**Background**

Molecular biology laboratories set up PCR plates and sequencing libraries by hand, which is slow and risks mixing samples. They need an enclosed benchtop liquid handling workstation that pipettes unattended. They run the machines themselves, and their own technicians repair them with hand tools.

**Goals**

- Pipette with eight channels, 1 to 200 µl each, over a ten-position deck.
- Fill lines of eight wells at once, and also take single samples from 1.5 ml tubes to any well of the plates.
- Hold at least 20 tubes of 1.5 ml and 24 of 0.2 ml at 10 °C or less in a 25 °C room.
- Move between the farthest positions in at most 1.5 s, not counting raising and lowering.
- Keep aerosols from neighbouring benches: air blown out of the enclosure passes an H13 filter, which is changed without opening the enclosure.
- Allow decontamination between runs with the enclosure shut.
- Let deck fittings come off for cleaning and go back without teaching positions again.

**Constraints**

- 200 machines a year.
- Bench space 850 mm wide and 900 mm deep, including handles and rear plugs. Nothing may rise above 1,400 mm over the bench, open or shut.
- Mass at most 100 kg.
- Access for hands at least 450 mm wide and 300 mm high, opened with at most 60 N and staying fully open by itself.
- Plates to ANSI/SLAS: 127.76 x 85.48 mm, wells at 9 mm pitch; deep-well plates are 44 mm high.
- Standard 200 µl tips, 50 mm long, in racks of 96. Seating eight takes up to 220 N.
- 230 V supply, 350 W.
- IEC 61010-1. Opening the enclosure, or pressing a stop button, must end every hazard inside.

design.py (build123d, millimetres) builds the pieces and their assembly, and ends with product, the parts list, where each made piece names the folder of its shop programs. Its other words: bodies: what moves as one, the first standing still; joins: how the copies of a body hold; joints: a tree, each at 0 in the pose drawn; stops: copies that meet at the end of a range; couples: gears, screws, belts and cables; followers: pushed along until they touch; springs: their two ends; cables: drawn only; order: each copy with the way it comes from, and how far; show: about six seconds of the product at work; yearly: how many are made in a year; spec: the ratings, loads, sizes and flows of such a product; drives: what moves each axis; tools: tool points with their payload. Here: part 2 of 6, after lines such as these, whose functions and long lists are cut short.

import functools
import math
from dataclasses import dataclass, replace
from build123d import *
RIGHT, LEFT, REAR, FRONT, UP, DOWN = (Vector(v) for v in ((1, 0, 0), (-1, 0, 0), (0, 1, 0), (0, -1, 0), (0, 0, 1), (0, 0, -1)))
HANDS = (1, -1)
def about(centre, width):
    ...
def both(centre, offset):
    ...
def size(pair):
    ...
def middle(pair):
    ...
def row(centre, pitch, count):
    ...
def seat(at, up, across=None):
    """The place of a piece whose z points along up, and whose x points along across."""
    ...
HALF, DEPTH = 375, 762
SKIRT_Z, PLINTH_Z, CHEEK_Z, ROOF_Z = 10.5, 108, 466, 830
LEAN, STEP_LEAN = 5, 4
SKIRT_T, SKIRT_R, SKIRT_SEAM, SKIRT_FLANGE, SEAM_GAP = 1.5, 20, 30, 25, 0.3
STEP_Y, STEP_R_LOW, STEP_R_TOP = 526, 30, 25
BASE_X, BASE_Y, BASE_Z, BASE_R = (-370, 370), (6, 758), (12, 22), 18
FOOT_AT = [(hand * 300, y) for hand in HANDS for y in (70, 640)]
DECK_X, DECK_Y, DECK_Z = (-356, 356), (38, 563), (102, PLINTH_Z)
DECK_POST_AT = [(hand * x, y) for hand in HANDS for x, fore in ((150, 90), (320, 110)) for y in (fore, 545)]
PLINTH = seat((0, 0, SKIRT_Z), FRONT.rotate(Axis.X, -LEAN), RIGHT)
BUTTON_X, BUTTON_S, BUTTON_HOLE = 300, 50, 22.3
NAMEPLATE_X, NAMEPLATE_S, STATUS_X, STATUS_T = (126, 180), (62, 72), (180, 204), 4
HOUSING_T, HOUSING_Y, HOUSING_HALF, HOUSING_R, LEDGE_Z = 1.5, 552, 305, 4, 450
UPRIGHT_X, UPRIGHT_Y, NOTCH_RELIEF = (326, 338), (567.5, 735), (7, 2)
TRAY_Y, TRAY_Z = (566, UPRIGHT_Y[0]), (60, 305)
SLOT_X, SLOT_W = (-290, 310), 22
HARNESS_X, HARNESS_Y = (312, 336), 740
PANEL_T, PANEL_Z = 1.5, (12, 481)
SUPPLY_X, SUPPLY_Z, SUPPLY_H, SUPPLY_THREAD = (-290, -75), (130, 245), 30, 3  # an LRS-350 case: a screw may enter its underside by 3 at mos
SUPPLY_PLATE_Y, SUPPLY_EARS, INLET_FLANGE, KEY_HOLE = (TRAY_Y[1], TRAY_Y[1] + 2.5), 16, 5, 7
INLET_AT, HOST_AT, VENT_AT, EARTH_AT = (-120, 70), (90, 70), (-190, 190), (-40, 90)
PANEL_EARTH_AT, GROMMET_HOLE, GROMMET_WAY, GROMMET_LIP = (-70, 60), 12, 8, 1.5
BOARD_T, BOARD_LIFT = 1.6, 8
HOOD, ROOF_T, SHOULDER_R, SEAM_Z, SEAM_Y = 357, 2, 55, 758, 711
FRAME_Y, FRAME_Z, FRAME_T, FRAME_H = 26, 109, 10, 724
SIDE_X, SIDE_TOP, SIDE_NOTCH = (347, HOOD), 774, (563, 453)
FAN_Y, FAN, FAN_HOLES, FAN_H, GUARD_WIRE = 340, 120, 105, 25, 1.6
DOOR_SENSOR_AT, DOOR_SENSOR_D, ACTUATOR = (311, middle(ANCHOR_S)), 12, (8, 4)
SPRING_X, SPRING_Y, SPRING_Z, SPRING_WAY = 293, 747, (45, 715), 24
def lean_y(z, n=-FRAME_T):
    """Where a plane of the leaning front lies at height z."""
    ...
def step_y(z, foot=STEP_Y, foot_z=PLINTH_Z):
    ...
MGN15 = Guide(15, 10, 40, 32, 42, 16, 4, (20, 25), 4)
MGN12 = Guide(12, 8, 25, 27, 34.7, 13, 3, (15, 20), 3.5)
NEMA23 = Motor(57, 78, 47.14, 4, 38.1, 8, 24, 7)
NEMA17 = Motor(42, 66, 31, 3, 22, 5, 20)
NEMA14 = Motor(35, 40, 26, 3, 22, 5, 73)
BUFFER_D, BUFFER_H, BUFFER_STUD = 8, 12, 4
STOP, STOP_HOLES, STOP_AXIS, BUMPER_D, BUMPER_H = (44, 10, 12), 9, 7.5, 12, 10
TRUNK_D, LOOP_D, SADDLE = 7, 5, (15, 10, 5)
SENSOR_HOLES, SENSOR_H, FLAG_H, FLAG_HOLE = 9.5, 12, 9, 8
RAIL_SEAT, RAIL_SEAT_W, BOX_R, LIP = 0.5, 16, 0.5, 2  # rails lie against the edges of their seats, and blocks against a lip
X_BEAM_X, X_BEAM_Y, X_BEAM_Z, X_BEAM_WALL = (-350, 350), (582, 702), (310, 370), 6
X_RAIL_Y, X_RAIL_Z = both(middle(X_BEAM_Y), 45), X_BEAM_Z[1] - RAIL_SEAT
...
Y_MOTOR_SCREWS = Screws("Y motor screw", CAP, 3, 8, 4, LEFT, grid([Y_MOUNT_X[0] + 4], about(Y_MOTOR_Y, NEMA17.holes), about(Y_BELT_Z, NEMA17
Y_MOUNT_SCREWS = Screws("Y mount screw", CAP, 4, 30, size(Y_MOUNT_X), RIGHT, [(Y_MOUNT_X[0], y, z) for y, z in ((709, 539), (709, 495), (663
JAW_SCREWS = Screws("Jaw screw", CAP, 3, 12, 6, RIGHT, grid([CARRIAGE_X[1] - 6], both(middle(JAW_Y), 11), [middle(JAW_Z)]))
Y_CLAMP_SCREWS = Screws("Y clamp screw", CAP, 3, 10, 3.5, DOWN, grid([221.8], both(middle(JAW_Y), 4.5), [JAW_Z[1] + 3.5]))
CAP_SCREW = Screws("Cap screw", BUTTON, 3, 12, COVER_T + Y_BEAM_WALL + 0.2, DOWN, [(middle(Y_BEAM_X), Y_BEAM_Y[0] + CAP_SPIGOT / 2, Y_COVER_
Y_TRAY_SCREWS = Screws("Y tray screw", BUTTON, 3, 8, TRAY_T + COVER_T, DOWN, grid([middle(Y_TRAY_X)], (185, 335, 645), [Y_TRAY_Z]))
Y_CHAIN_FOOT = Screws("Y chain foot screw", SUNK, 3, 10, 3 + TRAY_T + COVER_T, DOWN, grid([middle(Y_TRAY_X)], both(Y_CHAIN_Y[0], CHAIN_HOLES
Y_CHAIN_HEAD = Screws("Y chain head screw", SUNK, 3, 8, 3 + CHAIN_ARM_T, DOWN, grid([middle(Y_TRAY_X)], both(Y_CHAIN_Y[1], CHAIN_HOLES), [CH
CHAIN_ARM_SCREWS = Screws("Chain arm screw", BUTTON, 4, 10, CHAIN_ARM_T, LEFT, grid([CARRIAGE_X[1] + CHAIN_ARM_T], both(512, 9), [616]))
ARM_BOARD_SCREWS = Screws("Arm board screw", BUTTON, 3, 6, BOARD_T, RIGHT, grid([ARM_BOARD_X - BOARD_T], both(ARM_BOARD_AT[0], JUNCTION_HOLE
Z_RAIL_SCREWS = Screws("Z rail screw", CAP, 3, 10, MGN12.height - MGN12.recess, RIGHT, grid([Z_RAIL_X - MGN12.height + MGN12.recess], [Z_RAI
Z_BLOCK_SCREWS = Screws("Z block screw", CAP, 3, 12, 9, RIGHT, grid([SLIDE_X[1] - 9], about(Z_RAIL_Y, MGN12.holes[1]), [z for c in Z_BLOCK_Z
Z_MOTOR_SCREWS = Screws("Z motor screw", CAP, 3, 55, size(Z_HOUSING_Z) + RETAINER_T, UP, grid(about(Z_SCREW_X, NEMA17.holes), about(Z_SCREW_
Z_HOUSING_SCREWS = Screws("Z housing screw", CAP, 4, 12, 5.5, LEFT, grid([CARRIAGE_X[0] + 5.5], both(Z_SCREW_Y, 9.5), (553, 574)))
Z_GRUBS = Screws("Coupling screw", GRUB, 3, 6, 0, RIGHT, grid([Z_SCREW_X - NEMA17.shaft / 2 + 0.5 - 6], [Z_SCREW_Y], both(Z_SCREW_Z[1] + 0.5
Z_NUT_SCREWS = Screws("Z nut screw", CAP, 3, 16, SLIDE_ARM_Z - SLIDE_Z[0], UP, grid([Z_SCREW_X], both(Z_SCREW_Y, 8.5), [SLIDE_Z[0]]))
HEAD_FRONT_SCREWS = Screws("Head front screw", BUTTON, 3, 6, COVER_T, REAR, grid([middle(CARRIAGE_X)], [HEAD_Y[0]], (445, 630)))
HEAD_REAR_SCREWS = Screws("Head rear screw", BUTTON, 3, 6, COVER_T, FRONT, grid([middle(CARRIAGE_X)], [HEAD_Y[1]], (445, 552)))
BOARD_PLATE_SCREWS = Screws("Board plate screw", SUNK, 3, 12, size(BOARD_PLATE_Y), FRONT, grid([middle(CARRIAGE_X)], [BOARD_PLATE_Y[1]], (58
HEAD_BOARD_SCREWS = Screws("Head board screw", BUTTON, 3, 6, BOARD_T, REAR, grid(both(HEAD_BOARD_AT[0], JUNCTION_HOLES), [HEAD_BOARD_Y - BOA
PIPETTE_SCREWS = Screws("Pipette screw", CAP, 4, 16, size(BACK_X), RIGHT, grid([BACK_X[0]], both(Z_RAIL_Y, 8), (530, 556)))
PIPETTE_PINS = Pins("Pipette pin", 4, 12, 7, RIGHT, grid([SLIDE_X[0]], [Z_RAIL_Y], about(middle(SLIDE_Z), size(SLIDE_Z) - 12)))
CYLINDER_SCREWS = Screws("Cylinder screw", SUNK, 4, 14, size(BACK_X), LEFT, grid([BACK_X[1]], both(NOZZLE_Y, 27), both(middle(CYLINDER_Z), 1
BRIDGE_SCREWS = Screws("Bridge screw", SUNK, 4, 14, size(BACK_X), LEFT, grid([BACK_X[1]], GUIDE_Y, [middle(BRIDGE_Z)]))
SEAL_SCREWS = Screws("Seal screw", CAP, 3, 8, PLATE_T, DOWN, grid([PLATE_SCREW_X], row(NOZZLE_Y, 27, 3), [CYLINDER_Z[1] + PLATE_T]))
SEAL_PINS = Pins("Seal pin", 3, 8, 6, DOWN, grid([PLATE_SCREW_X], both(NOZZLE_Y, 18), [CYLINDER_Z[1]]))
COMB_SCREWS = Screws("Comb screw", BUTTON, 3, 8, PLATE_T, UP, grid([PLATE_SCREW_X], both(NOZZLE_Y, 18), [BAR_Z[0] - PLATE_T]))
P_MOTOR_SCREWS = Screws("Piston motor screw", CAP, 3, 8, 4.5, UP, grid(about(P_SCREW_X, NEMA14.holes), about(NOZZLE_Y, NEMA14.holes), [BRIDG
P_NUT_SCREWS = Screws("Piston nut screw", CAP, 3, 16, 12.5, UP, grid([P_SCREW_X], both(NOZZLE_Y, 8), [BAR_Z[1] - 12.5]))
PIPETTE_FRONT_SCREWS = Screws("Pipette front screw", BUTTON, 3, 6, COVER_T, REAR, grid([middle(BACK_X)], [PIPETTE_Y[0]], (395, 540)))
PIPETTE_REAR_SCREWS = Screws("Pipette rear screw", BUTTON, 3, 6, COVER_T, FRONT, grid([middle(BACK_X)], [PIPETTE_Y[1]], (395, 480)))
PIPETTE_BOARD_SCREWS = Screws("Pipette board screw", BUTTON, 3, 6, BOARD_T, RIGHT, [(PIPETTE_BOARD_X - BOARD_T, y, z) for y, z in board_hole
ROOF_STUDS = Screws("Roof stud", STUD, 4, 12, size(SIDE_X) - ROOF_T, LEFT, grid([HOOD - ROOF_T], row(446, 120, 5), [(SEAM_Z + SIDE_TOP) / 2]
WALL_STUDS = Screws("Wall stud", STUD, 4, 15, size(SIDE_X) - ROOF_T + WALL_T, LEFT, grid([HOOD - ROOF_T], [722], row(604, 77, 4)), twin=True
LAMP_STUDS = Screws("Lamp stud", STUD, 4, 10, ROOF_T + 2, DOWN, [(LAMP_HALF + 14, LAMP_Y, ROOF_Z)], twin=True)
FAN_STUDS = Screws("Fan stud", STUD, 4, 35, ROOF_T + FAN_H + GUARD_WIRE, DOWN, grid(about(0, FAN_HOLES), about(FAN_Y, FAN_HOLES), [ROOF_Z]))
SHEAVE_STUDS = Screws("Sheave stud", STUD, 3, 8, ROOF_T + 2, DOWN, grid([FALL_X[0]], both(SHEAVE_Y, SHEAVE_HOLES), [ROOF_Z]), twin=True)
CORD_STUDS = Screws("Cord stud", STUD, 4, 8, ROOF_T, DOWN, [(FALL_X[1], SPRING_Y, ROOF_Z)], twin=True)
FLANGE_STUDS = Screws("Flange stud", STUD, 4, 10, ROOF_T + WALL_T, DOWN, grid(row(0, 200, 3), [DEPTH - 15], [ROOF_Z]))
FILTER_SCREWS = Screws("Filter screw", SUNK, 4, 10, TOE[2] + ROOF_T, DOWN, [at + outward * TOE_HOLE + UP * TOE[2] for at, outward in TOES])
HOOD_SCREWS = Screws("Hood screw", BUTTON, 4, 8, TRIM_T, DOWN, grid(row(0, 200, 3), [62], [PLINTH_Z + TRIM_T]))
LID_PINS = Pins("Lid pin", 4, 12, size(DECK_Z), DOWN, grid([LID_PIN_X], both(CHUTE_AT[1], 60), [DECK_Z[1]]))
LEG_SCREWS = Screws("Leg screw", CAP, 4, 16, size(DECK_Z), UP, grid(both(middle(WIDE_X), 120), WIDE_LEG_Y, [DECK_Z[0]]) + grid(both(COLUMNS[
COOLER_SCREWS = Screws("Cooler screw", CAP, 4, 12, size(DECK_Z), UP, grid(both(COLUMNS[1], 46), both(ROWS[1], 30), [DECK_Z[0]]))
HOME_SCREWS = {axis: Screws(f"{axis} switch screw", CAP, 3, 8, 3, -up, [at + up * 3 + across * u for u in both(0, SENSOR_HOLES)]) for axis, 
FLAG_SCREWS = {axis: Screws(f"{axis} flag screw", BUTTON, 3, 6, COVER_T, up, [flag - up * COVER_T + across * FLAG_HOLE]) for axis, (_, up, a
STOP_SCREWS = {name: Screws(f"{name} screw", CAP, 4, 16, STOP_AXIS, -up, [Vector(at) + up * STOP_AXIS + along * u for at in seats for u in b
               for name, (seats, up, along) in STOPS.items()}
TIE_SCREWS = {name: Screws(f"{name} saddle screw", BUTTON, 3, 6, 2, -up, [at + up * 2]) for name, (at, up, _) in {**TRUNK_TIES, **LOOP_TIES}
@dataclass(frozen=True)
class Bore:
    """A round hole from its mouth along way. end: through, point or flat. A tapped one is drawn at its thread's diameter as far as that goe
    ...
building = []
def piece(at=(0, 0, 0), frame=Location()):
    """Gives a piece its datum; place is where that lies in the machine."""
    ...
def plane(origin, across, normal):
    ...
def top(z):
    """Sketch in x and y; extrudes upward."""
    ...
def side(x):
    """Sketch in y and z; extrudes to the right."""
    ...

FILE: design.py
def front(y):
    """Sketch in x and z; extrudes to the front."""
    return plane((0, y, 0), RIGHT, FRONT)


def outline(corners):
    """The face inside corners (u, v), or (u, v, radius) where they are rounded."""
    points, edges, ends = [Vector(c[0], c[1]) for c in corners], [], []
    for k, here in enumerate(points):
        back, on = (points[k - 1] - here).normalized(), (points[(k + 1) % len(points)] - here).normalized()
        r, half = corners[k][2] if len(corners[k]) > 2 else 0, math.radians(back.get_angle(on)) / 2
        ends.append((here + back * (r / math.tan(half)), here + (back + on).normalized() * (r / math.sin(half) - r), here + on * (r / math.tan(half))) if r else (here,))
    for last, this in zip(ends[-1:] + ends, ends):
        if (this[0] - last[-1]).length > 1e-6:
            edges.append(Edge.make_line(last[-1], this[0]))
        if len(this) == 3:
            edges.append(Edge.make_three_point_arc(*this))
    return Face(Wire(edges))


def span(u, v, r=0):
    u, v = sorted(u), sorted(v)
    return outline([(u[0], v[0], r), (u[1], v[0], r), (u[1], v[1], r), (u[0], v[1], r)])


def centred(at, sizes, r=0):
    return span(about(at[0], sizes[0]), about(at[1], sizes[1]), r)


def disc(u, v, d):
    return Pos(u, v) * Face(Wire.make_circle(d / 2))


def fold(path, t, r):
    """The section of a bent sheet: path runs along one face, with the metal on its left. r is the inside radius, unless a corner gives its own."""
    points = [Vector(c[0], c[1]) for c in path]
    ways = [(b - a).normalized() for a, b in zip(points, points[1:])]
    near, far = [], []
    for k, here in enumerate(points):
        before, after = ways[max(k - 1, 0)], ways[min(k, len(ways) - 1)]
        there = here + UP.cross(before + after) * (t / (1 + before.dot(after)))
        inside, turn = path[k][2] if len(path[k]) > 2 else r, before.cross(after).Z
        radii = (0, 0) if abs(turn) < 1e-9 else (inside + t, inside) if turn > 0 else (inside, inside + t)
        near.append((here.X, here.Y, radii[0]))
        far.append((there.X, there.Y, radii[1]))
    return outline(near + far[::-1])


def pad(on, amount, faces, less=(), mode=Mode.ADD):
    """Sketches faces on a plane, takes less out of them, and extrudes the rest."""
    with BuildSketch(on, mode=Mode.PRIVATE) as sketch:
        add(faces)
        if less:
            add(less, mode=Mode.SUBTRACT)
    extrude(sketch.sketch, amount, dir=on.z_dir, mode=mode)


def pocket(on, amount, faces, less=()):
    pad(on, amount, faces, less, Mode.SUBTRACT)


def turned(profile, on=Plane.XY, mode=Mode.ADD):
    """Revolves the corners (radius, z) about the normal of a plane."""
    revolve(Plane(origin=on.origin, x_dir=on.x_dir, z_dir=-on.y_dir) * outline(profile), Axis(on.origin, on.z_dir), mode=mode)


def clearance(screws, start=0, sunk=0, d=None):
    """Clearance holes along the grip, countersunk for heads that need it. sunk: how far the head's seat lies under the face."""
    if screws.kind == SUNK and not start:
        return [Bore(at - way * sunk, way, CLEARANCE[screws.d], screws.grip + sunk, sink=2.24 * screws.d + 2 * sunk) for at, way in screws.axes]
    holes = [Bore(at + way * start, way, d or CLEARANCE[screws.d], screws.grip - start) for at, way in screws.axes]
    return holes + [Bore(at - way * sunk, way, CAP_HEAD[screws.d] + 0.5, sunk, "flat") for at, way in screws.axes if sunk]


def threaded(axes, d, engaged=0, through=0, pitch=0):
    """Tapped holes through a wall, or blind: the thread two pitches past the screw, and the drill two more."""
    pitch = pitch or PITCH[d]
    core, deep = round(d - pitch + 0.001, 1), round(engaged + 2 * pitch, 1)
    if through:
        return [Bore(at, way, core, through, "through", d, pitch, through) for at, way in axes]
    return [Bore(at, way, core, deep + 2 * pitch, "point", d, pitch, deep) for at, way in axes]


def tapped(screws, through=0):
    mouths = [(at + way * screws.grip, way) for at, way in screws.axes]
    if screws.kind == TAPPING:
        return [Bore(at, way, round(0.8 * screws.d, 1), through or screws.length - screws.grip + 0.7, "through" if through else "point") for at, way in mouths]
    return threaded(mouths, screws.d, screws.length - screws.grip, through)


def clinched(screws, t):
    """Holes for clinch nuts in the last sheet of the grip."""
    return [Bore(at + way * (screws.grip - t), way, CLINCH[screws.d][0], t) for at, way in screws.axes]


def studded(studs, t):
    return [Bore(at, way, studs.d, t) for at, way in studs.axes]


def pin_seats(pins, through=0):
    """Reamed for a press fit."""
    return [Bore(at, way, pins.d - 0.02, through or pins.held + 1, "through" if through else "point", fit=True) for at, way in pins.axes]


def pin_holes(pins, through=0):
    """Reamed for a sliding fit."""
    return [Bore(at, -way, pins.d + 0.02, through or pins.length - pins.held + 1, "through" if through else "point", fit=True) for at, way in pins.axes]


def standoff_axes(screws):
    """Where the standoffs under a board meet what carries them."""
    return [(at + way * (BOARD_T + BOARD_LIFT), way) for at, way in screws.axes]


def drill(part, *groups):
    """Makes the holes that lie in this piece, and notes them for its programs."""
    make, box = building[-1], part.part.bounding_box()
    make.blank, tools = part.part, []
    for bore in (bore for group in groups for bore in group):
        axis = Plane(make.place.inverse() * seat(bore.at, bore.way))
        ends = [sorted((low - at) / way for low in limits) if abs(way) > 1e-6 else (-math.inf, math.inf) if limits[0] < at < limits[1] else (0, 0)
                for at, way, limits in zip(axis.origin, axis.z_dir, zip(box.min, box.max))]
        start, stop = max(0, *(e[0] for e in ends)), min(bore.depth, *(e[1] for e in ends))
        if stop - start < 0.05:
            continue
        bore = replace(bore, at=axis.origin + axis.z_dir * start, way=axis.z_dir, depth=stop - start, sink=bore.sink if start < 1e-4 else 0)
        r, mouth = bore.d / 2, (bore.tap or bore.d) / 2
        profile = [(0, 0), (bore.sink / 2, 0), (mouth, bore.sink / 2 - mouth)] if bore.sink else [(0, 0), (mouth, 0)]
        if bore.tap and bore.tap_depth < bore.depth - 1e-4:
            profile += [(mouth, bore.tap_depth), (r, bore.tap_depth), (r, bore.depth)]
        else:
            profile += [(mouth, bore.depth)]
        profile += [(0, bore.depth + (r / math.tan(math.radians(59)) if bore.end == "point" else 0))]
        tools.append(seat(bore.at, bore.way) * Solid.revolve(Plane.XZ * outline(profile), 360, Axis.Z))
        make.bores.append(bore)
    add(tools, mode=Mode.SUBTRACT)


def mirrored(make):
    """The other hand of a piece, with its holes."""
    shape, other = make(), building[-1]
    flip = lambda v: Vector(-v.X, v.Y, v.Z)
    other.blank, other.bores = make.blank.mirror(Plane.YZ), [replace(bore, at=flip(bore.at), way=flip(bore.way)) for bore in make.bores]
    with BuildPart() as part:
        add(shape)
        mirror(about=Plane.YZ, mode=Mode.REPLACE)
    return part.part


# ================================================================ Base, skirts and rear housing
@piece(at=(0, middle(BASE_Y), BASE_Z[0]))
def make_base_plate():
    with BuildPart() as part:
        pad(top(BASE_Z[0]), size(BASE_Z), span(BASE_X, BASE_Y, BASE_R), centred(CHUTE_AT, [s + 8 for s in BIN_FLOOR], 16))
        down_from = lambda places: [(Vector(x, y, BASE_Z[1]), DOWN) for x, y in places]
        drill(part, clearance(UPRIGHT_SCREWS), pin_holes(UPRIGHT_PINS, size(BASE_Z)), tapped(PLINTH_SCREWS, size(BASE_Z)), tapped(CHEEK_SCREWS, size(BASE_Z)), threaded(down_from(FOOT_AT), 10, through=size(BASE_Z)),
              threaded(down_from(DECK_POST_AT), 5, through=size(BASE_Z)), threaded(down_from((hand * SPRING_X, SPRING_Y) for hand in HANDS), 4, through=size(BASE_Z)))
    return part.part


DECK_WAYS = [(DOOR_SENSOR_AT[0], 92), (COLUMNS[1], ROWS[1])]  # for the leads of the door switch and the cooler


@piece(at=(0, middle(DECK_Y), DECK_Z[0]))
def make_deck():
    with BuildPart() as part:
        pad(top(DECK_Z[0]), size(DECK_Z), span(DECK_X, DECK_Y, 2), [centred(CHUTE_AT, [s + 1 for s in BIN_MOUTH], 16), *(disc(x, y, GROMMET_HOLE) for x, y in DECK_WAYS)])
        drill(part, clearance(DECK_SCREWS), clearance(LEG_SCREWS), clearance(COOLER_SCREWS), tapped(HOOD_SCREWS, size(DECK_Z)), pin_seats(LID_PINS, size(DECK_Z)))
    return part.part


@piece(at=(UPRIGHT_MID, UPRIGHT_Y[0], BASE_Z[1]))
def make_upright():
    """Carries the X beam in a notch, and the ledge on its two horns. Its foot and the notch's floor are milled parallel."""
    (y0, y1), (n0, n1) = UPRIGHT_Y, about(middle(X_BEAM_Y), size(X_BEAM_Y) + 0.6)
    with BuildPart() as part:
        pad(side(UPRIGHT_X[0]), size(UPRIGHT_X),
            outline([(y0, BASE_Z[1]), (y1, BASE_Z[1]), (y1, LEDGE_Z), (n1, LEDGE_Z), (n1, X_BEAM_Z[0]), (n0, X_BEAM_Z[0]), (n0, LEDGE_Z), (y0, LEDGE_Z)]),
            span((y0 + 35, y1 - 35), (BASE_Z[1] + 45, X_BEAM_Z[0] - 45), 20))
        pocket(side(UPRIGHT_X[0]), size(UPRIGHT_X), [span((y, y + inward * NOTCH_RELIEF[0]), (X_BEAM_Z[0] - NOTCH_RELIEF[1], X_BEAM_Z[0])) for y, inward in ((n0, 1), (n1, -1))])
        drill(part, pin_seats(UPRIGHT_PINS), pin_seats(X_BEAM_PINS), *(tapped(s) for s in (UPRIGHT_SCREWS, X_BEAM_SCREWS, TRAY_SCREWS, HOUSING_SCREWS, LEDGE_SCREWS)))
    return part.part


@piece(frame=PLINTH)
def make_plinth_front():
    """Leans back like the door, and turns both corners to the cheeks' upright seams."""
    upright = Plane(PLINTH.inverse() * Plane.YZ.offset(-HALF).location)
    with BuildPart() as part:
        pad(front(PLINTH_Z), PLINTH_Z + 5, fold([(HALF, -40), (HALF, 0), (-HALF, 0), (-HALF, -40)], SKIRT_T, SKIRT_R - SKIRT_T))
        pad(upright, 2 * HALF, span((-5, SKIRT_SEAM), (SKIRT_Z + SKIRT_T, PLINTH_Z - SKIRT_T)), mode=Mode.INTERSECT)
        pocket(top(-SKIRT_T), SKIRT_T, [*(disc(hand * BUTTON_X, BUTTON_S, BUTTON_HOLE) for hand in HANDS), span(STATUS_X, NAMEPLATE_S, 0.5)])
    return part.part


STRIP_SHIFT = (PLINTH_Z - SKIRT_Z - SKIRT_T) * math.tan(math.radians(LEAN))


@piece(at=(0, 0, SKIRT_Z))
def make_plinth_strip():
    """One is welded under the plinth's front as its foot, and one on top as its rim."""
    with BuildPart() as part:
        pad(top(SKIRT_Z), SKIRT_T, outline([(-HALF, 0, SKIRT_R), (HALF, 0, SKIRT_R), (HALF, SKIRT_SEAM - 1), (-HALF, SKIRT_SEAM - 1)]))
        drill(part, clearance(PLINTH_SCREWS))
    return part.part


CAP_PATH = [(DEPTH, CHEEK_Z), (step_y(CHEEK_Z), CHEEK_Z, STEP_R_TOP - SKIRT_T), (STEP_Y, PLINTH_Z, STEP_R_LOW), (SKIRT_SEAM - 1 + STRIP_SHIFT + SEAM_GAP, PLINTH_Z)]


@piece(at=(HALF, DEPTH, SKIRT_Z))
def make_right_cheek():
    inner, fore, relief = HALF - SKIRT_FLANGE, SKIRT_SEAM + SEAM_GAP, 2 * SKIRT_T
    low, high, beside = PLINTH_Z - SKIRT_T, CHEEK_Z - SKIRT_T, SKIRT_T / math.cos(math.radians(STEP_LEAN))  # under the cap
    with BuildPart() as part:
        pad(side(HALF - SKIRT_T), SKIRT_T, outline([(fore, SKIRT_Z + relief), (DEPTH - relief, SKIRT_Z + relief), (DEPTH - relief, high), (step_y(high) + beside, high, STEP_R_TOP - SKIRT_T),
                                                    (step_y(low) + beside, low, STEP_R_LOW + SKIRT_T), (fore, low)]))
        pad(front(DEPTH - 2 * relief), DEPTH - 2 * relief - fore, fold([(inner, SKIRT_Z), (HALF, SKIRT_Z), (HALF, SKIRT_Z + 10)], SKIRT_T, SKIRT_T))
        pad(top(SKIRT_Z + 2 * relief), CHEEK_Z - SKIRT_T - SKIRT_Z - 2 * relief, fold([(HALF, DEPTH - 10), (HALF, DEPTH), (inner, DEPTH)], SKIRT_T, SKIRT_T))
        drill(part, clearance(CHEEK_SCREWS), clinched(PANEL_SCREWS, SKIRT_T))
    return part.part


@piece(at=(-HALF, DEPTH, SKIRT_Z))
def make_left_cheek():
    return mirrored(make_right_cheek)


CAP_W = HALF - HOOD - 0.5


@piece(at=(HALF - CAP_W / 2, DEPTH, CHEEK_Z))
def make_cheek_cap():
    """Welded along the cheek's upper edge, and ground flush."""
    with BuildPart() as part:
        pad(side(HALF - CAP_W), CAP_W, fold(CAP_PATH, SKIRT_T, SKIRT_T))
    return part.part


@piece(at=(0, HOUSING_Y, PLINTH_Z))
def make_housing_front():
    back, half = TRAY_Y[0], SIDE_X[0] - 1
    with BuildPart() as part:
        pad(top(PLINTH_Z), LEDGE_Z - PLINTH_Z, fold([(-half, back - HOUSING_T), (-HOUSING_HALF, back - HOUSING_T, HOUSING_T), (-HOUSING_HALF, HOUSING_Y), (HOUSING_HALF, HOUSING_Y),
                                                     (HOUSING_HALF, back - HOUSING_T, HOUSING_T), (half, back - HOUSING_T)], HOUSING_T, HOUSING_R))
        drill(part, clearance(HOUSING_SCREWS))
    return part.part


@piece(at=(0, HOUSING_Y, LEDGE_Z))
def make_ledge():
    """Covers the X axis; the risers run in its two slots. A long key reaches the motor's bracket, the tensioner and the belt's clamp through it."""
    lip, half, rear, fore = HOUSING_HALF - 7, SIDE_X[0] - 1, WALL_Y - 1, HOUSING_Y + 6
    keys = [(at.X, at.Y) for at, _ in X_BRACKET_SCREWS.axes + X_TENSION_SCREWS.axes] + [(0, at.Y) for at, _ in X_CLAMP_SCREWS.axes[:2]]
    with BuildPart() as part:
        pad(side(-lip), 2 * lip, fold([(fore + 4, LEDGE_Z + HOUSING_T), (HOUSING_Y - HOUSING_T - 3, LEDGE_Z + HOUSING_T), (HOUSING_Y - HOUSING_T - 3, LEDGE_Z - 12)], HOUSING_T, 3))
        pad(top(LEDGE_Z), HOUSING_T, outline([(-lip, fore), (lip, fore), (lip, HOUSING_Y + 1), (half, HOUSING_Y + 1), (half, rear), (-half, rear), (-half, HOUSING_Y + 1), (-lip, HOUSING_Y + 1)]),
            [*(span(SLOT_X, about(y, SLOT_W), 5) for y in X_RAIL_Y), *(span(about(hand * SPRING_X, SPRING_WAY), (SPRING_Y - SPRING_WAY / 2, DEPTH + 15), 10) for hand in HANDS),
             span(HARNESS_X, (HARNESS_Y, DEPTH + 5), 4), *(disc(x, y, KEY_HOLE) for x, y in keys)])
        drill(part, clearance(LEDGE_SCREWS))
    return part.part

@piece(at=(0, TRAY_Y[0], TRAY_Z[0]))
def make_electronics_tray():
    """Carries the supply and the main board, and braces the uprights."""
    with BuildPart() as part:
        pad(front(TRAY_Y[1]), size(TRAY_Y), span(both(0, UPRIGHT_X[1] + 2), TRAY_Z, 3))
        drill(part, clearance(TRAY_SCREWS), clearance(HOUSING_SCREWS), studded(SUPPLY_STUDS, size(TRAY_Y)), studded(EARTH_STUD, size(TRAY_Y)),
              [Bore(at, -way, 10, size(TRAY_Y)) for at, way in SUPPLY_SCREWS.axes], [Bore(at, -way, CLINCH[3][0], size(TRAY_Y)) for at, way in standoff_axes(MAIN_SCREWS)])
    return part.part


@piece(at=(middle(SUPPLY_X), SUPPLY_PLATE_Y[0], middle(SUPPLY_Z)))
def make_supply_plate():
    """Lets the supply come out from the rear."""
    with BuildPart() as part:
        pad(front(SUPPLY_PLATE_Y[1]), size(SUPPLY_PLATE_Y), span(about(middle(SUPPLY_X), size(SUPPLY_X) + 2 * SUPPLY_EARS), SUPPLY_Z, 3))
        drill(part, clearance(SUPPLY_SCREWS), clearance(SUPPLY_STUDS))
    return part.part


@piece(at=(0, DEPTH, PANEL_Z[0]))
def make_rear_panel():
    louvres = [span(about(x, 38), about(z, 4), 1.9) for x in (VENT_AT[0], *row(150, 46, 4)) for z in row(VENT_AT[1], 7, 7)]
    with BuildPart() as part:
        pad(front(PANEL_Y), PANEL_T, outline([(-HALF + 3, PANEL_Z[0], 3), (HALF - 3, PANEL_Z[0], 3), (HALF - 3, CHEEK_Z - 2, 2), (SIDE_X[0], CHEEK_Z - 2), (SIDE_X[0], PANEL_Z[1], 2),
                                              (-SIDE_X[0], PANEL_Z[1], 2), (-SIDE_X[0], CHEEK_Z - 2), (-HALF + 3, CHEEK_Z - 2, 2)]),
            [*louvres, span(about(INLET_AT[0], 28), about(INLET_AT[1], 48), 2), span(about(HOST_AT[0], 14), about(HOST_AT[1], 13), 1)])
        drill(part, *(clearance(s) for s in (PANEL_SCREWS, WALL_SCREWS, INLET_SCREWS, HOST_SCREWS, VENT_SCREWS)), studded(PANEL_EARTH_STUD, PANEL_T))
    return part.part


# ================================================================ X axis
X_SENSOR_WAY = (X_HOME_AT[0] + 18, X_HOME_AT[1] + 5)


@piece(at=(0, middle(X_BEAM_Y), middle(X_BEAM_Z)))
def make_x_beam():
    """Box section with two rail seats milled in one set-up."""
    wall = X_BEAM_WALL
    with BuildPart() as part:
        pad(side(X_BEAM_X[0]), size(X_BEAM_X), span(X_BEAM_Y, X_BEAM_Z, BOX_R), span(about(middle(X_BEAM_Y), size(X_BEAM_Y) - 2 * wall), about(middle(X_BEAM_Z), size(X_BEAM_Z) - 2 * wall)))
        pocket(top(X_RAIL_Z), RAIL_SEAT, [span(about(middle(X_RAIL_X), size(X_RAIL_X) + 12), (y - MGN15.width / 2, y - MGN15.width / 2 + RAIL_SEAT_W), 5.5) for y in X_RAIL_Y])
        drill(part, clearance(X_BEAM_SCREWS), [Bore(Vector(at.X, at.Y, X_BEAM_Z[1]), DOWN, 11, wall) for at, _ in X_BEAM_SCREWS.axes],
              tapped(X_RAIL_SCREWS, wall - RAIL_SEAT), pin_holes(X_BEAM_PINS, wall),
              *(tapped(s, wall) for s in (STOP_SCREWS["X stop"], X_BRACKET_SCREWS, X_TENSION_SCREWS, HOME_SCREWS["X"], X_TRAY_SCREWS)),
              [Bore(Vector(*X_SENSOR_WAY, z), DOWN, GROMMET_HOLE, wall) for z in (X_BEAM_Z[1], X_BEAM_Z[0] + wall)])
    return part.part


@piece(at=(middle(X_CARRIAGE_X), middle(X_CARRIAGE_Y), X_CARRIAGE_Z[0]))
def make_x_carriage():
    (x0, x1), (y0, y1), ear = X_CARRIAGE_X, X_CARRIAGE_Y, X_CHAIN_X[1] + 20
    with BuildPart() as part:
        pad(top(X_CARRIAGE_Z[0] - LIP), size(X_CARRIAGE_Z) + LIP, outline([(x0, y0, 3), (x1, y0, 3), (x1, y1, 3), (ear, y1, 7), (ear, X_CHAIN_Y + 13, 3), (x0, X_CHAIN_Y + 13, 3)]))
        pocket(top(X_CARRIAGE_Z[0]), -LIP, span(X_CARRIAGE_X, (X_RAIL_Y[0] - MGN15.block_w / 2, DEPTH)))
        drill(part, clearance(X_BLOCK_SCREWS, sunk=size(X_CARRIAGE_Z) - X_BLOCK_SCREWS.grip), clearance(RISER_SCREWS, sunk=size(X_CARRIAGE_Z) - RISER_SCREWS.grip), pin_seats(RISER_PINS, size(X_CARRIAGE_Z)),
              *(tapped(s, size(X_CARRIAGE_Z)) for s in (X_CLAMP_SCREWS, X_CHAIN_HEAD, FLAG_SCREWS["X"], STOP_SCREWS["X striker"], TIE_SCREWS["Carriage"])))
    return part.part


@piece(at=(middle(RISER_X), X_RAIL_Y[0], X_CARRIAGE_Z[1]))
def make_riser():
    """Passes through the ledge; its lip squares the Y beam."""
    with BuildPart() as part:
        pad(top(X_CARRIAGE_Z[1]), Y_BEAM_Z[0] + RISER_LIP - X_CARRIAGE_Z[1], span(RISER_X, about(X_RAIL_Y[0], RISER_W)))
        pocket(top(Y_BEAM_Z[0]), RISER_LIP, span((Y_BEAM_X[0], RISER_X[1]), about(X_RAIL_Y[0], RISER_W)))
        drill(part, tapped(RISER_SCREWS), tapped(ARM_BOLTS), pin_holes(RISER_PINS), [replace(bore, at=bore.at + FRONT * size(X_RAIL_Y)) for bore in tapped(TIE_SCREWS["Riser"])])
    return part.part


@piece(at=(X_MOTOR_X, X_MOTOR_Y, X_BEAM_Z[1]))
def make_x_motor_bracket():
    with BuildPart() as part:
        pad(side(X_MOTOR_X - 32), 64, fold([(609, X_BEAM_Z[1]), (X_MOTOR_Y, X_BEAM_Z[1]), (X_MOTOR_Y, X_BELT_Z + 32)], BRACKET_T, BRACKET_T))
        pocket(front(X_MOTOR_Y), BRACKET_T, disc(X_MOTOR_X, X_BELT_Z, NEMA23.pilot + 0.4))
        drill(part, clearance(X_MOTOR_SCREWS), clearance(X_BRACKET_SCREWS))
    return part.part


@piece(at=(X_IDLER_X, X_IDLER_Y, X_BEAM_Z[1]))
def make_x_idler_bracket():
    """Its slots tension the belt."""
    with BuildPart() as part:
        pad(side(X_IDLER_X - 18.5), 37, fold([(X_IDLER_Y, X_BELT_Z + 12), (X_IDLER_Y, X_BEAM_Z[1]), (679, X_BEAM_Z[1])], BRACKET_T, BRACKET_T))
        pocket(top(X_BEAM_Z[1]), BRACKET_T, [span(about(at.X, 10.6), about(at.Y, 6.6), 3.25) for at, _ in X_TENSION_SCREWS.axes])
        drill(part, clearance(X_AXLE, start=X_HUB_L))
    return part.part


@piece(at=(middle(X_TRAY_X), X_TRAY_Y[0], X_BEAM_Z[0]))
def make_x_chain_tray():
    (y0, y1), z = X_TRAY_Y, X_BEAM_Z[0]
    with BuildPart() as part:
        pad(side(X_TRAY_X[0]), size(X_TRAY_X), fold([(y0, z + 36), (y0, z), (y1, z), (y1, z + 14)], TRAY_T, TRAY_T))
        drill(part, clearance(X_TRAY_SCREWS), clinched(X_CHAIN_FOOT, TRAY_T))
    return part.part


@piece()
def make_flag():
    """Breaks the beam of a home switch."""
    with BuildPart() as part:
        pad(front(5), 10, fold([(-COVER_T / 2, FLAG_H), (-COVER_T / 2, 0), (FLAG_HOLE + 4.5, 0)], COVER_T, COVER_T))
        pocket(top(0), COVER_T, disc(FLAG_HOLE, 0, CLEARANCE[3]))
    return part.part


@piece()
def make_stop_block():
    length, width, height = STOP
    with BuildPart() as part:
        pad(top(0), height, centred((0, 0), STOP))
        drill(part, [Bore(Vector(x, 0, STOP_AXIS), DOWN, CLEARANCE[4], STOP_AXIS) for x in both(0, STOP_HOLES)],
              [Bore(Vector(x, 0, height), DOWN, CAP_HEAD[4] + 0.5, height - STOP_AXIS, "flat") for x in both(0, STOP_HOLES)],
              threaded([(Vector(hand * length / 2, 0, STOP_AXIS), LEFT * hand) for hand in HANDS], 4, BUFFER_STUD))
    return part.part


# ================================================================ Y axis
Y_HOLLOW = (about(middle(Y_BEAM_X), size(Y_BEAM_X) - 2 * Y_BEAM_WALL), about(middle(Y_BEAM_Z), size(Y_BEAM_Z) - 2 * Y_BEAM_WALL))


@piece(at=(middle(Y_BEAM_X), Y_BEAM_Y[0], middle(Y_BEAM_Z)))
def make_y_beam():
    """The idler's axle slides in the slot to tension the belt."""
    wall, low = Y_BEAM_WALL, Y_RAIL_Z - MGN15.width / 2
    with BuildPart() as part:
        pad(front(Y_BEAM_Y[1]), size(Y_BEAM_Y), span(Y_BEAM_X, Y_BEAM_Z, BOX_R), span(*Y_HOLLOW))
        pocket(side(Y_BEAM_X[0]), RAIL_SEAT, span((Y_BEAM_Y[0] - 10, Y_RAIL_Y[1] + 5.5), (low, low + RAIL_SEAT_W), 5.5))
        pocket(side(Y_BEAM_X[0]), wall, centred((Y_IDLER_Y, Y_BELT_Z), (CLEARANCE[4] + Y_TAKE_UP, CLEARANCE[4]), CLEARANCE[4] / 2))
        drill(part, clearance(ARM_BOLTS), [Bore(Vector(at.X, at.Y, Y_BEAM_Z[1]), DOWN, 14, wall) for at, _ in ARM_BOLTS.axes], clearance(CAP_SCREW),
              tapped(Y_RAIL_SCREWS, wall - RAIL_SEAT), threaded(standoff_axes(ARM_BOARD_SCREWS), 3, through=wall),
              *(tapped(s, wall) for s in (Y_MOUNT_SCREWS, STOP_SCREWS["Y stop"], TIE_SCREWS["Beam"], HOME_SCREWS["Y"], Y_TRAY_SCREWS, Y_CHAIN_FOOT)))
    return part.part


@piece(at=(Y_COVER_X[1], Y_BEAM_Y[0], Y_COVER_Z[1]))
def make_y_cover():
    with BuildPart() as part:
        pad(front(Y_BEAM_Y[1] + 2), size(Y_BEAM_Y) + 2, fold([(Y_COVER_X[1], Y_COVER_Z[0]), (Y_COVER_X[1], Y_COVER_Z[1]), (Y_COVER_X[0], Y_COVER_Z[1])], COVER_T, 3))
        drill(part, clearance(CAP_SCREW), clearance(Y_TRAY_SCREWS), clearance(Y_CHAIN_FOOT, start=3))
    return part.part


@piece(at=(middle(Y_BEAM_X), Y_BEAM_Y[0], middle(Y_BEAM_Z)))
def make_beam_cap():
    """Closes the beam, its rail and its belt toward the door."""
    (x0, x1), (z0, z1), (b0, b1) = Y_COVER_X, (Y_COVER_Z[0] - 1, Y_COVER_Z[1] + 1), CAP_BULGE_Z
    with BuildPart() as part:
        pad(front(Y_BEAM_Y[0]), CAP_T, outline([(x0, z0, 1), (x1, z0, 4), (x1, z1, 4), (x0, z1, 1), (x0, b1 + 5, 3.2), (CAP_LEFT + 2, b1, 1), (CAP_LEFT, b1 - 15, 10),
                                                (CAP_LEFT, b0 + 15, 10), (CAP_LEFT + 2, b0, 1), (x0, b0 - 5, 3.2)]))
        pad(front(Y_BEAM_Y[0] + CAP_SPIGOT), CAP_SPIGOT, span(*(about(middle(pair), size(pair) - 0.4) for pair in Y_HOLLOW), 3))
        drill(part, tapped(CAP_SCREW))
    return part.part


@piece(at=(middle(Y_TRAY_X), Y_TRAY_Y[0], Y_COVER_Z[1]))
def make_y_chain_tray():
    (x0, x1), z = Y_TRAY_X, Y_COVER_Z[1]
    with BuildPart() as part:
        pad(front(Y_TRAY_Y[1]), size(Y_TRAY_Y), fold([(x0, z + Y_TRAY_H), (x0, z), (x1, z), (x1, z + Y_TRAY_H)], TRAY_T, TRAY_T))
        drill(part, clearance(Y_TRAY_SCREWS), clearance(Y_CHAIN_FOOT, start=3))
    return part.part


@piece(at=(Y_MOUNT_X[0], Y_MOTOR_Y, Y_BELT_Z))
def make_y_motor_mount():
    floor = Y_MOUNT_X[0] + Y_MOTOR_SCREWS.grip
    with BuildPart() as part:
        pad(side(Y_MOUNT_X[0]), size(Y_MOUNT_X), span(Y_MOUNT_Y, Y_MOUNT_Z, 3), disc(Y_MOTOR_Y, Y_BELT_Z, NEMA17.pilot + 0.1))
        pocket(side(floor), Y_MOUNT_X[1] - floor, span((Y_MOUNT_Y[0] - 10, Y_MOTOR_Y + 23), (Y_BELT_Z - 23, Y_MOUNT_Z[1] + 10), 7))
        drill(part, clearance(Y_MOTOR_SCREWS), clearance(Y_MOUNT_SCREWS))
    return part.part


@piece(at=(CARRIAGE_X[0], middle(CARRIAGE_Y), CARRIAGE_Z[0]))
def make_y_carriage():
    """Hangs by its lip on the Y blocks, and is the right side of the head."""
    (y0, y1), (z0, z1), t, raised, step = CARRIAGE_Y, CARRIAGE_Z, size(CARRIAGE_X), CARRIAGE_PAD_X - CARRIAGE_X[0], BOARD_PLATE_Z[0] - 2
    with BuildPart() as part:
        pad(side(CARRIAGE_X[0]), t, outline([(y0, z0), (y1, z0), (y1, step - 8), (BOARD_PLATE_Y[0], step, 6.5), (BOARD_PLATE_Y[0], z1), (y0, z1)]))
        pad(side(CARRIAGE_X[0]), raised, [span(CARRIAGE_Y, CARRIAGE_PAD_Z), centred((Y_STRIKER_Y, Y_STOP_Z), STOP)])
        pad(side(CARRIAGE_PAD_X), LIP, span(CARRIAGE_Y, (Y_RAIL_Z + MGN15.block_w / 2, CARRIAGE_PAD_Z[1])))
        pocket(side(CARRIAGE_X[0]), RAIL_SEAT, span((Z_RAIL_Y - MGN12.width / 2, Z_RAIL_Y + MGN12.width / 2 + 0.5), CARRIAGE_Z))
        in_pad = lambda bore: CARRIAGE_PAD_Z[0] < bore.at.Z < CARRIAGE_PAD_Z[1]
        drill(part, clearance(Y_BLOCK_SCREWS, sunk=raised - Y_BLOCK_SCREWS.grip), clearance(JAW_SCREWS, sunk=t - JAW_SCREWS.grip), clearance(Z_HOUSING_SCREWS, sunk=t - Z_HOUSING_SCREWS.grip),
              [long if in_pad(long) else short for short, long in zip(tapped(Z_RAIL_SCREWS, t - RAIL_SEAT), tapped(Z_RAIL_SCREWS))], tapped(STOP_SCREWS["Y striker"], raised),
              *(tapped(s, t) for s in (STOP_SCREWS["Z stop"], HOME_SCREWS["Z"], CHAIN_ARM_SCREWS)), *(tapped(s) for s in (FLAG_SCREWS["Y"], HEAD_FRONT_SCREWS, HEAD_REAR_SCREWS, BOARD_PLATE_SCREWS)))
    return part.part


@piece(at=(JAW_X[0], middle(JAW_Y), JAW_Z[0]))
def make_belt_jaw():
    with BuildPart() as part:
        pad(top(JAW_Z[0]), size(JAW_Z), span(JAW_X, JAW_Y))
        drill(part, tapped(JAW_SCREWS), tapped(Y_CLAMP_SCREWS, size(JAW_Z)))
    return part.part


@piece(at=(CARRIAGE_X[1], CHAIN_ARM_Y[0], CHAIN_ARM_Z[1]))
def make_chain_arm():
    """Holds the moving end of the Y chain over its tray."""
    (z0, z1, z2), (y0, y1, y2), x0, t = CHAIN_ARM_Z, CHAIN_ARM_Y, CARRIAGE_X[1], CHAIN_ARM_T
    with BuildPart() as part:
        pad(front(CARRIAGE_Y[1] - 1), CARRIAGE_Y[1] - 1 - y0, fold([(x0 + 10, z1 + t), (x0, z1 + t), (x0, z0)], t, t))
        pad(top(z1), t, outline([(x0 + 8, y0), (CHAIN_ARM_X - 8, y0, 3), (CHAIN_ARM_X - 8, y2), (Y_TRAY_X[0], y2, 3), (Y_TRAY_X[0], CARRIAGE_Y[1] - 1, 4), (x0 + 8, CARRIAGE_Y[1] - 1)]))
        pad(front(y2), y2 - y1, fold([(CHAIN_ARM_X - 10, z1), (CHAIN_ARM_X, z1), (CHAIN_ARM_X, z2)], t, t))
        drill(part, clearance(CHAIN_ARM_SCREWS), clinched(Y_CHAIN_HEAD, t))
    return part.part


# ================================================================ Z axis and head
Z_SQUARE = (about(Z_SCREW_X, NEMA17.square), about(Z_SCREW_Y, NEMA17.square))


@piece(at=(Z_SCREW_X, Z_SCREW_Y, Z_HOUSING_Z[0]))
def make_z_housing():
    """Bearings below, the motor's pilot above, and a window for each of the coupling's screws."""
    axis, pair = Vector(Z_SCREW_X, Z_SCREW_Y, 0), 2 * BEARING_626[2]
    with BuildPart() as part:
        pad(top(Z_HOUSING_Z[0]), size(Z_HOUSING_Z), span((Z_SQUARE[0][0], CARRIAGE_X[0]), Z_SQUARE[1]))
        drill(part, [Bore(axis + UP * Z_HOUSING_Z[0], UP, BEARING_626[1], pair, "flat", sink=BEARING_626[1] + 0.8, fit=True), Bore(axis + UP * (Z_HOUSING_Z[0] + pair), UP, 16, 2),
                     Bore(axis + UP * Z_HOUSING_Z[1], DOWN, NEMA17.pilot + 0.05, size(Z_HOUSING_Z) - pair - 2, "flat", sink=NEMA17.pilot + 0.8, fit=True)],
              [Bore(Vector(Z_SQUARE[0][0], at.Y, at.Z), RIGHT, 7, 12) for at, _ in Z_GRUBS.axes], clearance(Z_MOTOR_SCREWS, d=5), tapped(Z_HOUSING_SCREWS))
    return part.part


@piece(at=(Z_SCREW_X, Z_SCREW_Y, Z_HOUSING_Z[0] - RETAINER_T))
def make_bearing_retainer():
    with BuildPart() as part:
        pad(top(Z_HOUSING_Z[0] - RETAINER_T), RETAINER_T, span(*Z_SQUARE, 3), disc(Z_SCREW_X, Z_SCREW_Y, 15))
        drill(part, clearance(Z_MOTOR_SCREWS))
    return part.part


@piece(at=(SLIDE_X[0], Z_RAIL_Y, SLIDE_Z[0]))
def make_z_slide():
    """On the Z blocks; its arm takes the nut in an open fork."""
    (y0, y1), (z0, z1) = SLIDE_Y, SLIDE_Z
    with BuildPart() as part:
        pad(side(SLIDE_X[0]), size(SLIDE_X), outline([(y0, z0), (SLIDE_ARM_Y, z0), (SLIDE_ARM_Y, SLIDE_ARM_Z), (y1 + 14, SLIDE_ARM_Z, 8), (y1, SLIDE_ARM_Z + 36, 8), (y1, z1), (y0, z1)]))
        pad(side(SLIDE_X[1]), LIP, span((y0, Z_RAIL_Y - MGN12.block_w / 2), SLIDE_Z))
        pocket(side(SLIDE_ARM_X), SLIDE_X[1] + LIP - SLIDE_ARM_X, span((y0, SLIDE_ARM_Y), (z0, Z_BLOCK_Z[0] - 16)))
        pocket(top(z0), SLIDE_ARM_Z - z0, span((Z_SCREW_X - FORK / 2, SLIDE_X[1]), about(Z_SCREW_Y, FORK)))
        drill(part, clearance(Z_BLOCK_SCREWS, sunk=size(SLIDE_X) - Z_BLOCK_SCREWS.grip), tapped(PIPETTE_SCREWS), pin_seats(PIPETTE_PINS), clearance(Z_NUT_SCREWS), tapped(FLAG_SCREWS["Z"]))
    return part.part


@piece(at=(BOARD_PLATE_X[1], BOARD_PLATE_Y[0], BOARD_PLATE_Z[0]))
def make_board_plate():
    """Holds the head's board and cables on the carriage, so that the cover comes off bare. The trunk is laid in through the slit with its plug on."""
    (x, z), t = HEAD_INLET_AT, size(BOARD_PLATE_Y)
    with BuildPart() as part:
        pad(front(BOARD_PLATE_Y[1]), t, span(BOARD_PLATE_X, BOARD_PLATE_Z, 1), [disc(x, z, GROMMET_HOLE), span(about(x, TRUNK_D + 0.5), (z, BOARD_PLATE_Z[1]))])
        drill(part, clearance(BOARD_PLATE_SCREWS), threaded(standoff_axes(HEAD_BOARD_SCREWS), 3, through=t), tapped(TIE_SCREWS["Head"], t))
    return part.part


def grille():
    """Rows of three and four slots in turn."""
    slots = []
    for k, z in enumerate(row(middle(GRILLE_Z), size(GRILLE_Z) / (GRILLE_ROWS - 1), GRILLE_ROWS)):
        cuts = (0, 0.36, 0.64, 1) if k % 2 else (0, 0.25, 0.5, 0.75, 1)
        edges = [GRILLE_X[0] + cut * (size(GRILLE_X) + GRILLE_WEB) for cut in cuts]
        slots += [span((a, b - GRILLE_WEB), about(z, GRILLE_SLOT), GRILLE_SLOT / 2) for a, b in zip(edges, edges[1:])]
    return slots


@piece(at=(HEAD_X[0], middle(HEAD_Y), HEAD_Z[0]))
def make_head_cover():
    """The front folds from the side, and the back from the top. The slot in its back slides over the trunk."""
    (x0, x1), (y0, y1), (z0, z1), t = HEAD_X, HEAD_Y, HEAD_Z, COVER_T
    with BuildPart() as part:
        pad(top(z0), z1 - z0, fold([(x0, y1), (x0, y0), (x1, y0)], t, t))
        pocket(top(z1 - 4), 4, span((x0, x0 + 4), HEAD_Y))
        pad(front(y1 - 4), y1 - y0 - 8, fold([(x1, z1), (x0, z1), (x0, z1 - 10)], t, t))
        pad(side(x0 + 4), x1 - x0 - 4, fold([(y1, z0), (y1, z1), (y1 - 10, z1)], t, t))
        pad(front(y1), t, span((x0 + 2 * t + SEAM_GAP, x0 + 4), (z0, z1 - 4)))
        pocket(front(y0 + t), t, grille())
        pocket(front(y1), t, span((HEAD_INLET_AT[0] - 8, x1 + 10), about(HEAD_INLET_AT[1], 16), 8))
        drill(part, clearance(HEAD_FRONT_SCREWS), clearance(HEAD_REAR_SCREWS))
    return part.part

# ================================================================ Pipette
@piece(at=(BACK_X[0], NOZZLE_Y, BACK_Z[0]))
def make_pipette_plate():
    (y0, y1), (z0, z1), shoulder = BACK_Y, BACK_Z, PIPETTE_Z[1] - 8
    edge = PIPETTE_BOARD_AT[0] + PIPETTE_BOARD[0] / 2 + 2
    with BuildPart() as part:
        pad(side(BACK_X[0]), size(BACK_X), outline([(y0, z0), (y1, z0), (y1, shoulder, 3), (edge, shoulder, 6), (edge, z1, 3), (y0, z1, 3)]),
            [span((y0 + 22, y1 - 22), (CYLINDER_Z[1] + 10, BRIDGE_Z[0] - 14), 8), span((y0 + 15, edge - 15), about(PIPETTE_BOARD_AT[1], 48), 8)])
        drill(part, clearance(PIPETTE_SCREWS), pin_holes(PIPETTE_PINS, size(BACK_X)), clearance(CYLINDER_SCREWS), clearance(BRIDGE_SCREWS), tapped(PIPETTE_FRONT_SCREWS), tapped(PIPETTE_REAR_SCREWS),
              threaded(standoff_axes(PIPETTE_BOARD_SCREWS), 3, through=size(BACK_X)))
    return part.part


@piece(at=(NOZZLE_X, NOZZLE_Y, CYLINDER_Z[0]))
def make_cylinder_block():
    """Eight air cylinders at 9 mm, each with a gland for its piston above, and a thread and gland for its nozzle below."""
    (z0, z1), at = CYLINDER_Z, lambda y, z, x=NOZZLE_X: Vector(x, y, z)
    with BuildPart() as part:
        pad(top(z0), z1 - z0, span(CYLINDER_X, CYLINDER_Y))
        drill(part, [Bore(at(y, z1), DOWN, *GLAND, "flat", sink=GLAND[0] + 2 * GLAND_LEAD) for y in CHANNEL_Y], [Bore(at(y, z1), DOWN, CYLINDER_D, z1 - z0) for y in CHANNEL_Y],
              threaded([(at(y, z0), UP) for y in CHANNEL_Y], NOZZLE_M, NOZZLE_THREAD), [Bore(at(y, z0), UP, *NOZZLE_GLAND, "flat", sink=NOZZLE_GLAND[0] + 2 * GLAND_LEAD) for y in CHANNEL_Y],
              [Bore(at(y, z1), DOWN, EJECTOR_SPRING["outer"] + 0.7, z1 - SPRING_SEAT_Z, "flat") for y in EJECTOR_Y], [Bore(at(y, z0), UP, EJECTOR_D + 0.1, SPRING_SEAT_Z - z0) for y in EJECTOR_Y],
              [Bore(at(y, z1, P_SCREW_X), DOWN, GUIDE_D, z1 - BRIDGE_Z[1] + GUIDE_L, "flat", sink=GUIDE_D + 0.6, fit=True) for y in GUIDE_Y], tapped(SEAL_SCREWS), pin_seats(SEAL_PINS), tapped(CYLINDER_SCREWS))
    return part.part


@piece(at=(NOZZLE_X, NOZZLE_Y, CYLINDER_Z[1]))
def make_seal_plate():
    """Backs the seals' springs. Pinned to the block, so that it stays clear of the pistons; the countersinks lead them in."""
    with BuildPart() as part:
        pad(top(CYLINDER_Z[1]), PLATE_T, span(PLATE_X, about(NOZZLE_Y, SEAL_PLATE_W), 2))
        drill(part, clearance(SEAL_SCREWS), pin_holes(SEAL_PINS, PLATE_T), [Bore(Vector(NOZZLE_X, y, CYLINDER_Z[1] + PLATE_T), DOWN, PISTON_D + 0.4, PLATE_T, sink=PISTON_D + 2) for y in CHANNEL_Y])
    return part.part


@piece()
def make_piston():
    """9.62 microlitres a millimetre. A spring keeps its head on the comb, where it floats sideways."""
    r, length = PISTON_D / 2, size(PISTON_Z)
    neck = (length - PISTON_HEAD - PLATE_T - NECK_PLAY, length - PISTON_HEAD)
    with BuildPart() as part:
        turned([(0, 0), (r - PISTON_LEAD[0], 0), (r, PISTON_LEAD[1]), (r, neck[0]), (PISTON_NECK / 2, neck[0]), (PISTON_NECK / 2, neck[1]), (r, neck[1]), (r, length), (0, length)])
    return part.part


@piece()
def make_nozzle():
    """Its origin is the shoulder that seats on the cylinder block."""
    (wide, narrow, cone), stem, r, (neck, relief) = NOZZLE_CONE, -NOZZLE_BODY - NOZZLE_STEM, NOZZLE_M / 2, NOZZLE_RELIEF
    with BuildPart() as part:
        pad(Plane.XY, NOZZLE_HEX[1] - NOZZLE_BODY, disc(0, 0, NOZZLE_D))
        pad(Plane.XY, -NOZZLE_BODY, hexagon(NOZZLE_HEX[0]))
        turned([(0, stem - cone), (narrow / 2 - NOZZLE_LEAD[0], stem - cone), (narrow / 2, stem - cone + NOZZLE_LEAD[1]), (wide / 2, stem), (wide / 2, 0), (0, 0)])
        turned([(0, 0), (neck / 2, 0), (neck / 2, relief), (r, relief), (r, NOZZLE_THREAD - 0.5), (r - 0.5, NOZZLE_THREAD), (0, NOZZLE_THREAD)])
        drill(part, [Bore(UP * NOZZLE_THREAD, DOWN, *NOZZLE_WAY, "point"), Bore(UP * (stem - cone), UP, NOZZLE_BORE, NOZZLE_THREAD - NOZZLE_WAY[1] - stem + cone)])
    return part.part


P_STOP_L = 24


@piece(at=(P_SCREW_X, NOZZLE_Y, BAR_Z[0]))
def make_piston_bar():
    z0, z1 = BAR_Z
    with BuildPart() as part:
        pad(top(z0), z1 - z0, span(BAR_X, BAR_Y, 2))
        drill(part, [Bore(Vector(NOZZLE_X, y, z0), UP, CYLINDER_D, PISTON_HEAD + PISTON_SPRING["fitted_length"], "flat") for y in CHANNEL_Y], [Bore(Vector(P_SCREW_X, NOZZLE_Y, z1), DOWN, 8.3, z1 - z0)],
              [Bore(Vector(P_SCREW_X, y, z1), DOWN, BUSH_D, z1 - z0, sink=BUSH_D + 0.6, fit=True) for y in GUIDE_Y],
              [Bore(Vector(*P_STOP_AT, z1), DOWN, 3.98, P_STOP_L - BRIDGE_Z[0] + z1, "flat", sink=4.6, fit=True)],
              clearance(P_NUT_SCREWS, sunk=z1 - z0 - P_NUT_SCREWS.grip), tapped(COMB_SCREWS), tapped(FLAG_SCREWS["Piston"]))
    return part.part


@piece(at=(NOZZLE_X, NOZZLE_Y, BAR_Z[0] - PLATE_T))
def make_piston_comb():
    """Pulls the pistons up by their necks, and presses the ejector rods at the end of the stroke."""
    with BuildPart() as part:
        pad(top(BAR_Z[0] - PLATE_T), PLATE_T, span(PLATE_X, BAR_Y, 2), [span((NOZZLE_X - COMB_SLOT / 2, PLATE_X[1] + 5), about(y, COMB_SLOT), COMB_SLOT / 2) for y in CHANNEL_Y])
        drill(part, clearance(COMB_SCREWS))
    return part.part


@piece(at=(P_SCREW_X, NOZZLE_Y, BRIDGE_Z[0]))
def make_motor_bridge():
    z0, z1 = BRIDGE_Z
    with BuildPart() as part:
        pad(top(z0), z1 - z0, span(BRIDGE_X, BAR_Y, 2), disc(P_SCREW_X, NOZZLE_Y, NEMA14.pilot + 0.1))
        drill(part, [Bore(Vector(P_SCREW_X, y, z0), UP, GUIDE_D, z1 - z0, sink=GUIDE_D + 0.8, fit=True) for y in GUIDE_Y],
              clearance(P_MOTOR_SCREWS, sunk=z1 - z0 - P_MOTOR_SCREWS.grip), tapped(BRIDGE_SCREWS), tapped(HOME_SCREWS["Piston"], z1 - z0), tapped(TIE_SCREWS["Bridge"]))
    return part.part


@piece(at=(NOZZLE_X, NOZZLE_Y, EJECTOR_Z - EJECTOR_T))
def make_ejector_plate():
    """Its steps strip the tips a pair at a time, from the middle outward: 70 N at the drive for tips seated with 220 N. Its nuts are sunk to clear the rack."""
    low, length, at = EJECTOR_Z - EJECTOR_T, size(EJECTOR_Y) + 12, lambda y, z=EJECTOR_Z: Vector(NOZZLE_X, y, z)
    with BuildPart() as part:
        pad(top(low), EJECTOR_T, centred((NOZZLE_X, NOZZLE_Y), (EJECTOR_W, length), 4))
        for k in range(1, CHANNELS // 2):
            pocket(top(low), k * EJECTOR_STEP, centred((NOZZLE_X, NOZZLE_Y), (EJECTOR_W, length)), centred((NOZZLE_X, NOZZLE_Y), (EJECTOR_W, 2 * k * WELL_PITCH)))
        drill(part, [Bore(at(y), DOWN, NOZZLE_CONE[0] + 0.5, EJECTOR_T) for y in CHANNEL_Y], [Bore(at(y), DOWN, 3.2, PLATE_T) for y in EJECTOR_Y],
              [Bore(at(y, low), UP, 8.5, EJECTOR_T - PLATE_T, "flat") for y in EJECTOR_Y])
    return part.part


@piece()
def make_ejector_rod():
    """Its origin is the shoulder on the ejector plate."""
    r, stud, length, groove = EJECTOR_D / 2, EJECTOR_M / 2, EJECTOR_TOP - EJECTOR_Z, GROOVE_Z - EJECTOR_Z
    (neck, relief), (root, width) = EJECTOR_RELIEF, CLIP_GROOVE
    with BuildPart() as part:
        turned([(0, -EJECTOR_STUD), (neck / 2, -EJECTOR_STUD), (stud, stud - neck / 2 - EJECTOR_STUD), (stud, -relief), (neck / 2, -relief), (neck / 2, 0), (r, 0),
                (r, groove), (root / 2, groove), (root / 2, groove + width), (r, groove + width), (r, length - 0.4), (r - 0.4, length), (0, length)])
    return part.part


def coil(spring):
    with BuildPart() as part:
        pad(Plane.XY, spring["fitted_length"], disc(0, 0, spring["outer"]), disc(0, 0, spring["outer"] - 2 * spring["wire"]))
    return part.part


@piece()
def make_ejector_spring():
    return coil(EJECTOR_SPRING)


@piece()
def make_seal_spring():
    return coil(SEAL_SPRING)


@piece()
def make_piston_spring():
    return coil(PISTON_SPRING)


@piece(at=(PIPETTE_X[0], middle(PIPETTE_Y), PIPETTE_Z[0]))
def make_pipette_cover():
    """Slides out of the head's cover as the pipette goes down."""
    (x0, x1), (y0, y1), (z0, z1), t = PIPETTE_X, PIPETTE_Y, PIPETTE_Z, COVER_T
    with BuildPart() as part:
        pad(top(z0), z1 - z0, fold([(x1, y1), (x0, y1), (x0, y0), (x1, y0)], t, t))
        pocket(top(z0), 4, span((x0, x0 + 4), PIPETTE_Y))
        pad(front(y1 - 4), y1 - y0 - 8, fold([(x0, z0 + 10), (x0, z0), (NOZZLE_X - 10, z0)], t, t))
        drill(part, clearance(PIPETTE_FRONT_SCREWS), clearance(PIPETTE_REAR_SCREWS))
    return part.part


# ================================================================ Hood
@piece(at=(0, DEPTH, ROOF_Z))
def make_roof():
    """Rolled over both shoulders, and down the rear corners to the cheeks."""
    foot, fore = CHEEK_Z + 2, lambda z: lean_y(z, -FRAME_T - SEAM_GAP)
    with BuildPart() as part:
        pad(front(DEPTH), DEPTH - FRAME_Y, fold([(HOOD, foot), (HOOD, ROOF_Z), (-HOOD, ROOF_Z), (-HOOD, foot)], ROOF_T, SHOULDER_R - ROOF_T))
        pocket(side(-HOOD), 2 * HOOD, outline([(0, foot), (SEAM_Y, foot), (SEAM_Y, SEAM_Z), (fore(SEAM_Z), SEAM_Z), (fore(ROOF_Z + 1), ROOF_Z + 1), (0, ROOF_Z + 1)]))
        pocket(top(ROOF_IN), ROOF_T, disc(0, FAN_Y, FAN - 4))
        drill(part, *(studded(s, ROOF_T) for s in (LAMP_STUDS, FAN_STUDS, SHEAVE_STUDS, CORD_STUDS, FLANGE_STUDS)), clinched(FILTER_SCREWS, ROOF_T))
    return part.part


@piece(at=(HOOD - 2 * ROOF_T, SEAM_Y, SEAM_Z))
def make_stud_strip():
    """Spot-welded inside the roof's edge, so that no stud marks the outside."""
    fore, rear, foot = lean_y(SIDE_TOP) + 2, WALL_Y - 1, CHEEK_Z + 2
    with BuildPart() as part:
        pad(side(HOOD - 2 * ROOF_T), ROOF_T, outline([(fore, SEAM_Z), (SEAM_Y, SEAM_Z, 1), (SEAM_Y, foot), (rear, foot), (rear, SIDE_TOP), (fore, SIDE_TOP)]))
        drill(part, studded(ROOF_STUDS, ROOF_T), studded(WALL_STUDS, ROOF_T))
    return part.part


SIDE_OUTLINE = [(lean_y(PLINTH_Z), PLINTH_Z), (SIDE_NOTCH[0], PLINTH_Z), (*SIDE_NOTCH, 7), (WALL_Y - 1, SIDE_NOTCH[1]), (WALL_Y - 1, SIDE_TOP), (lean_y(SIDE_TOP), SIDE_TOP)]
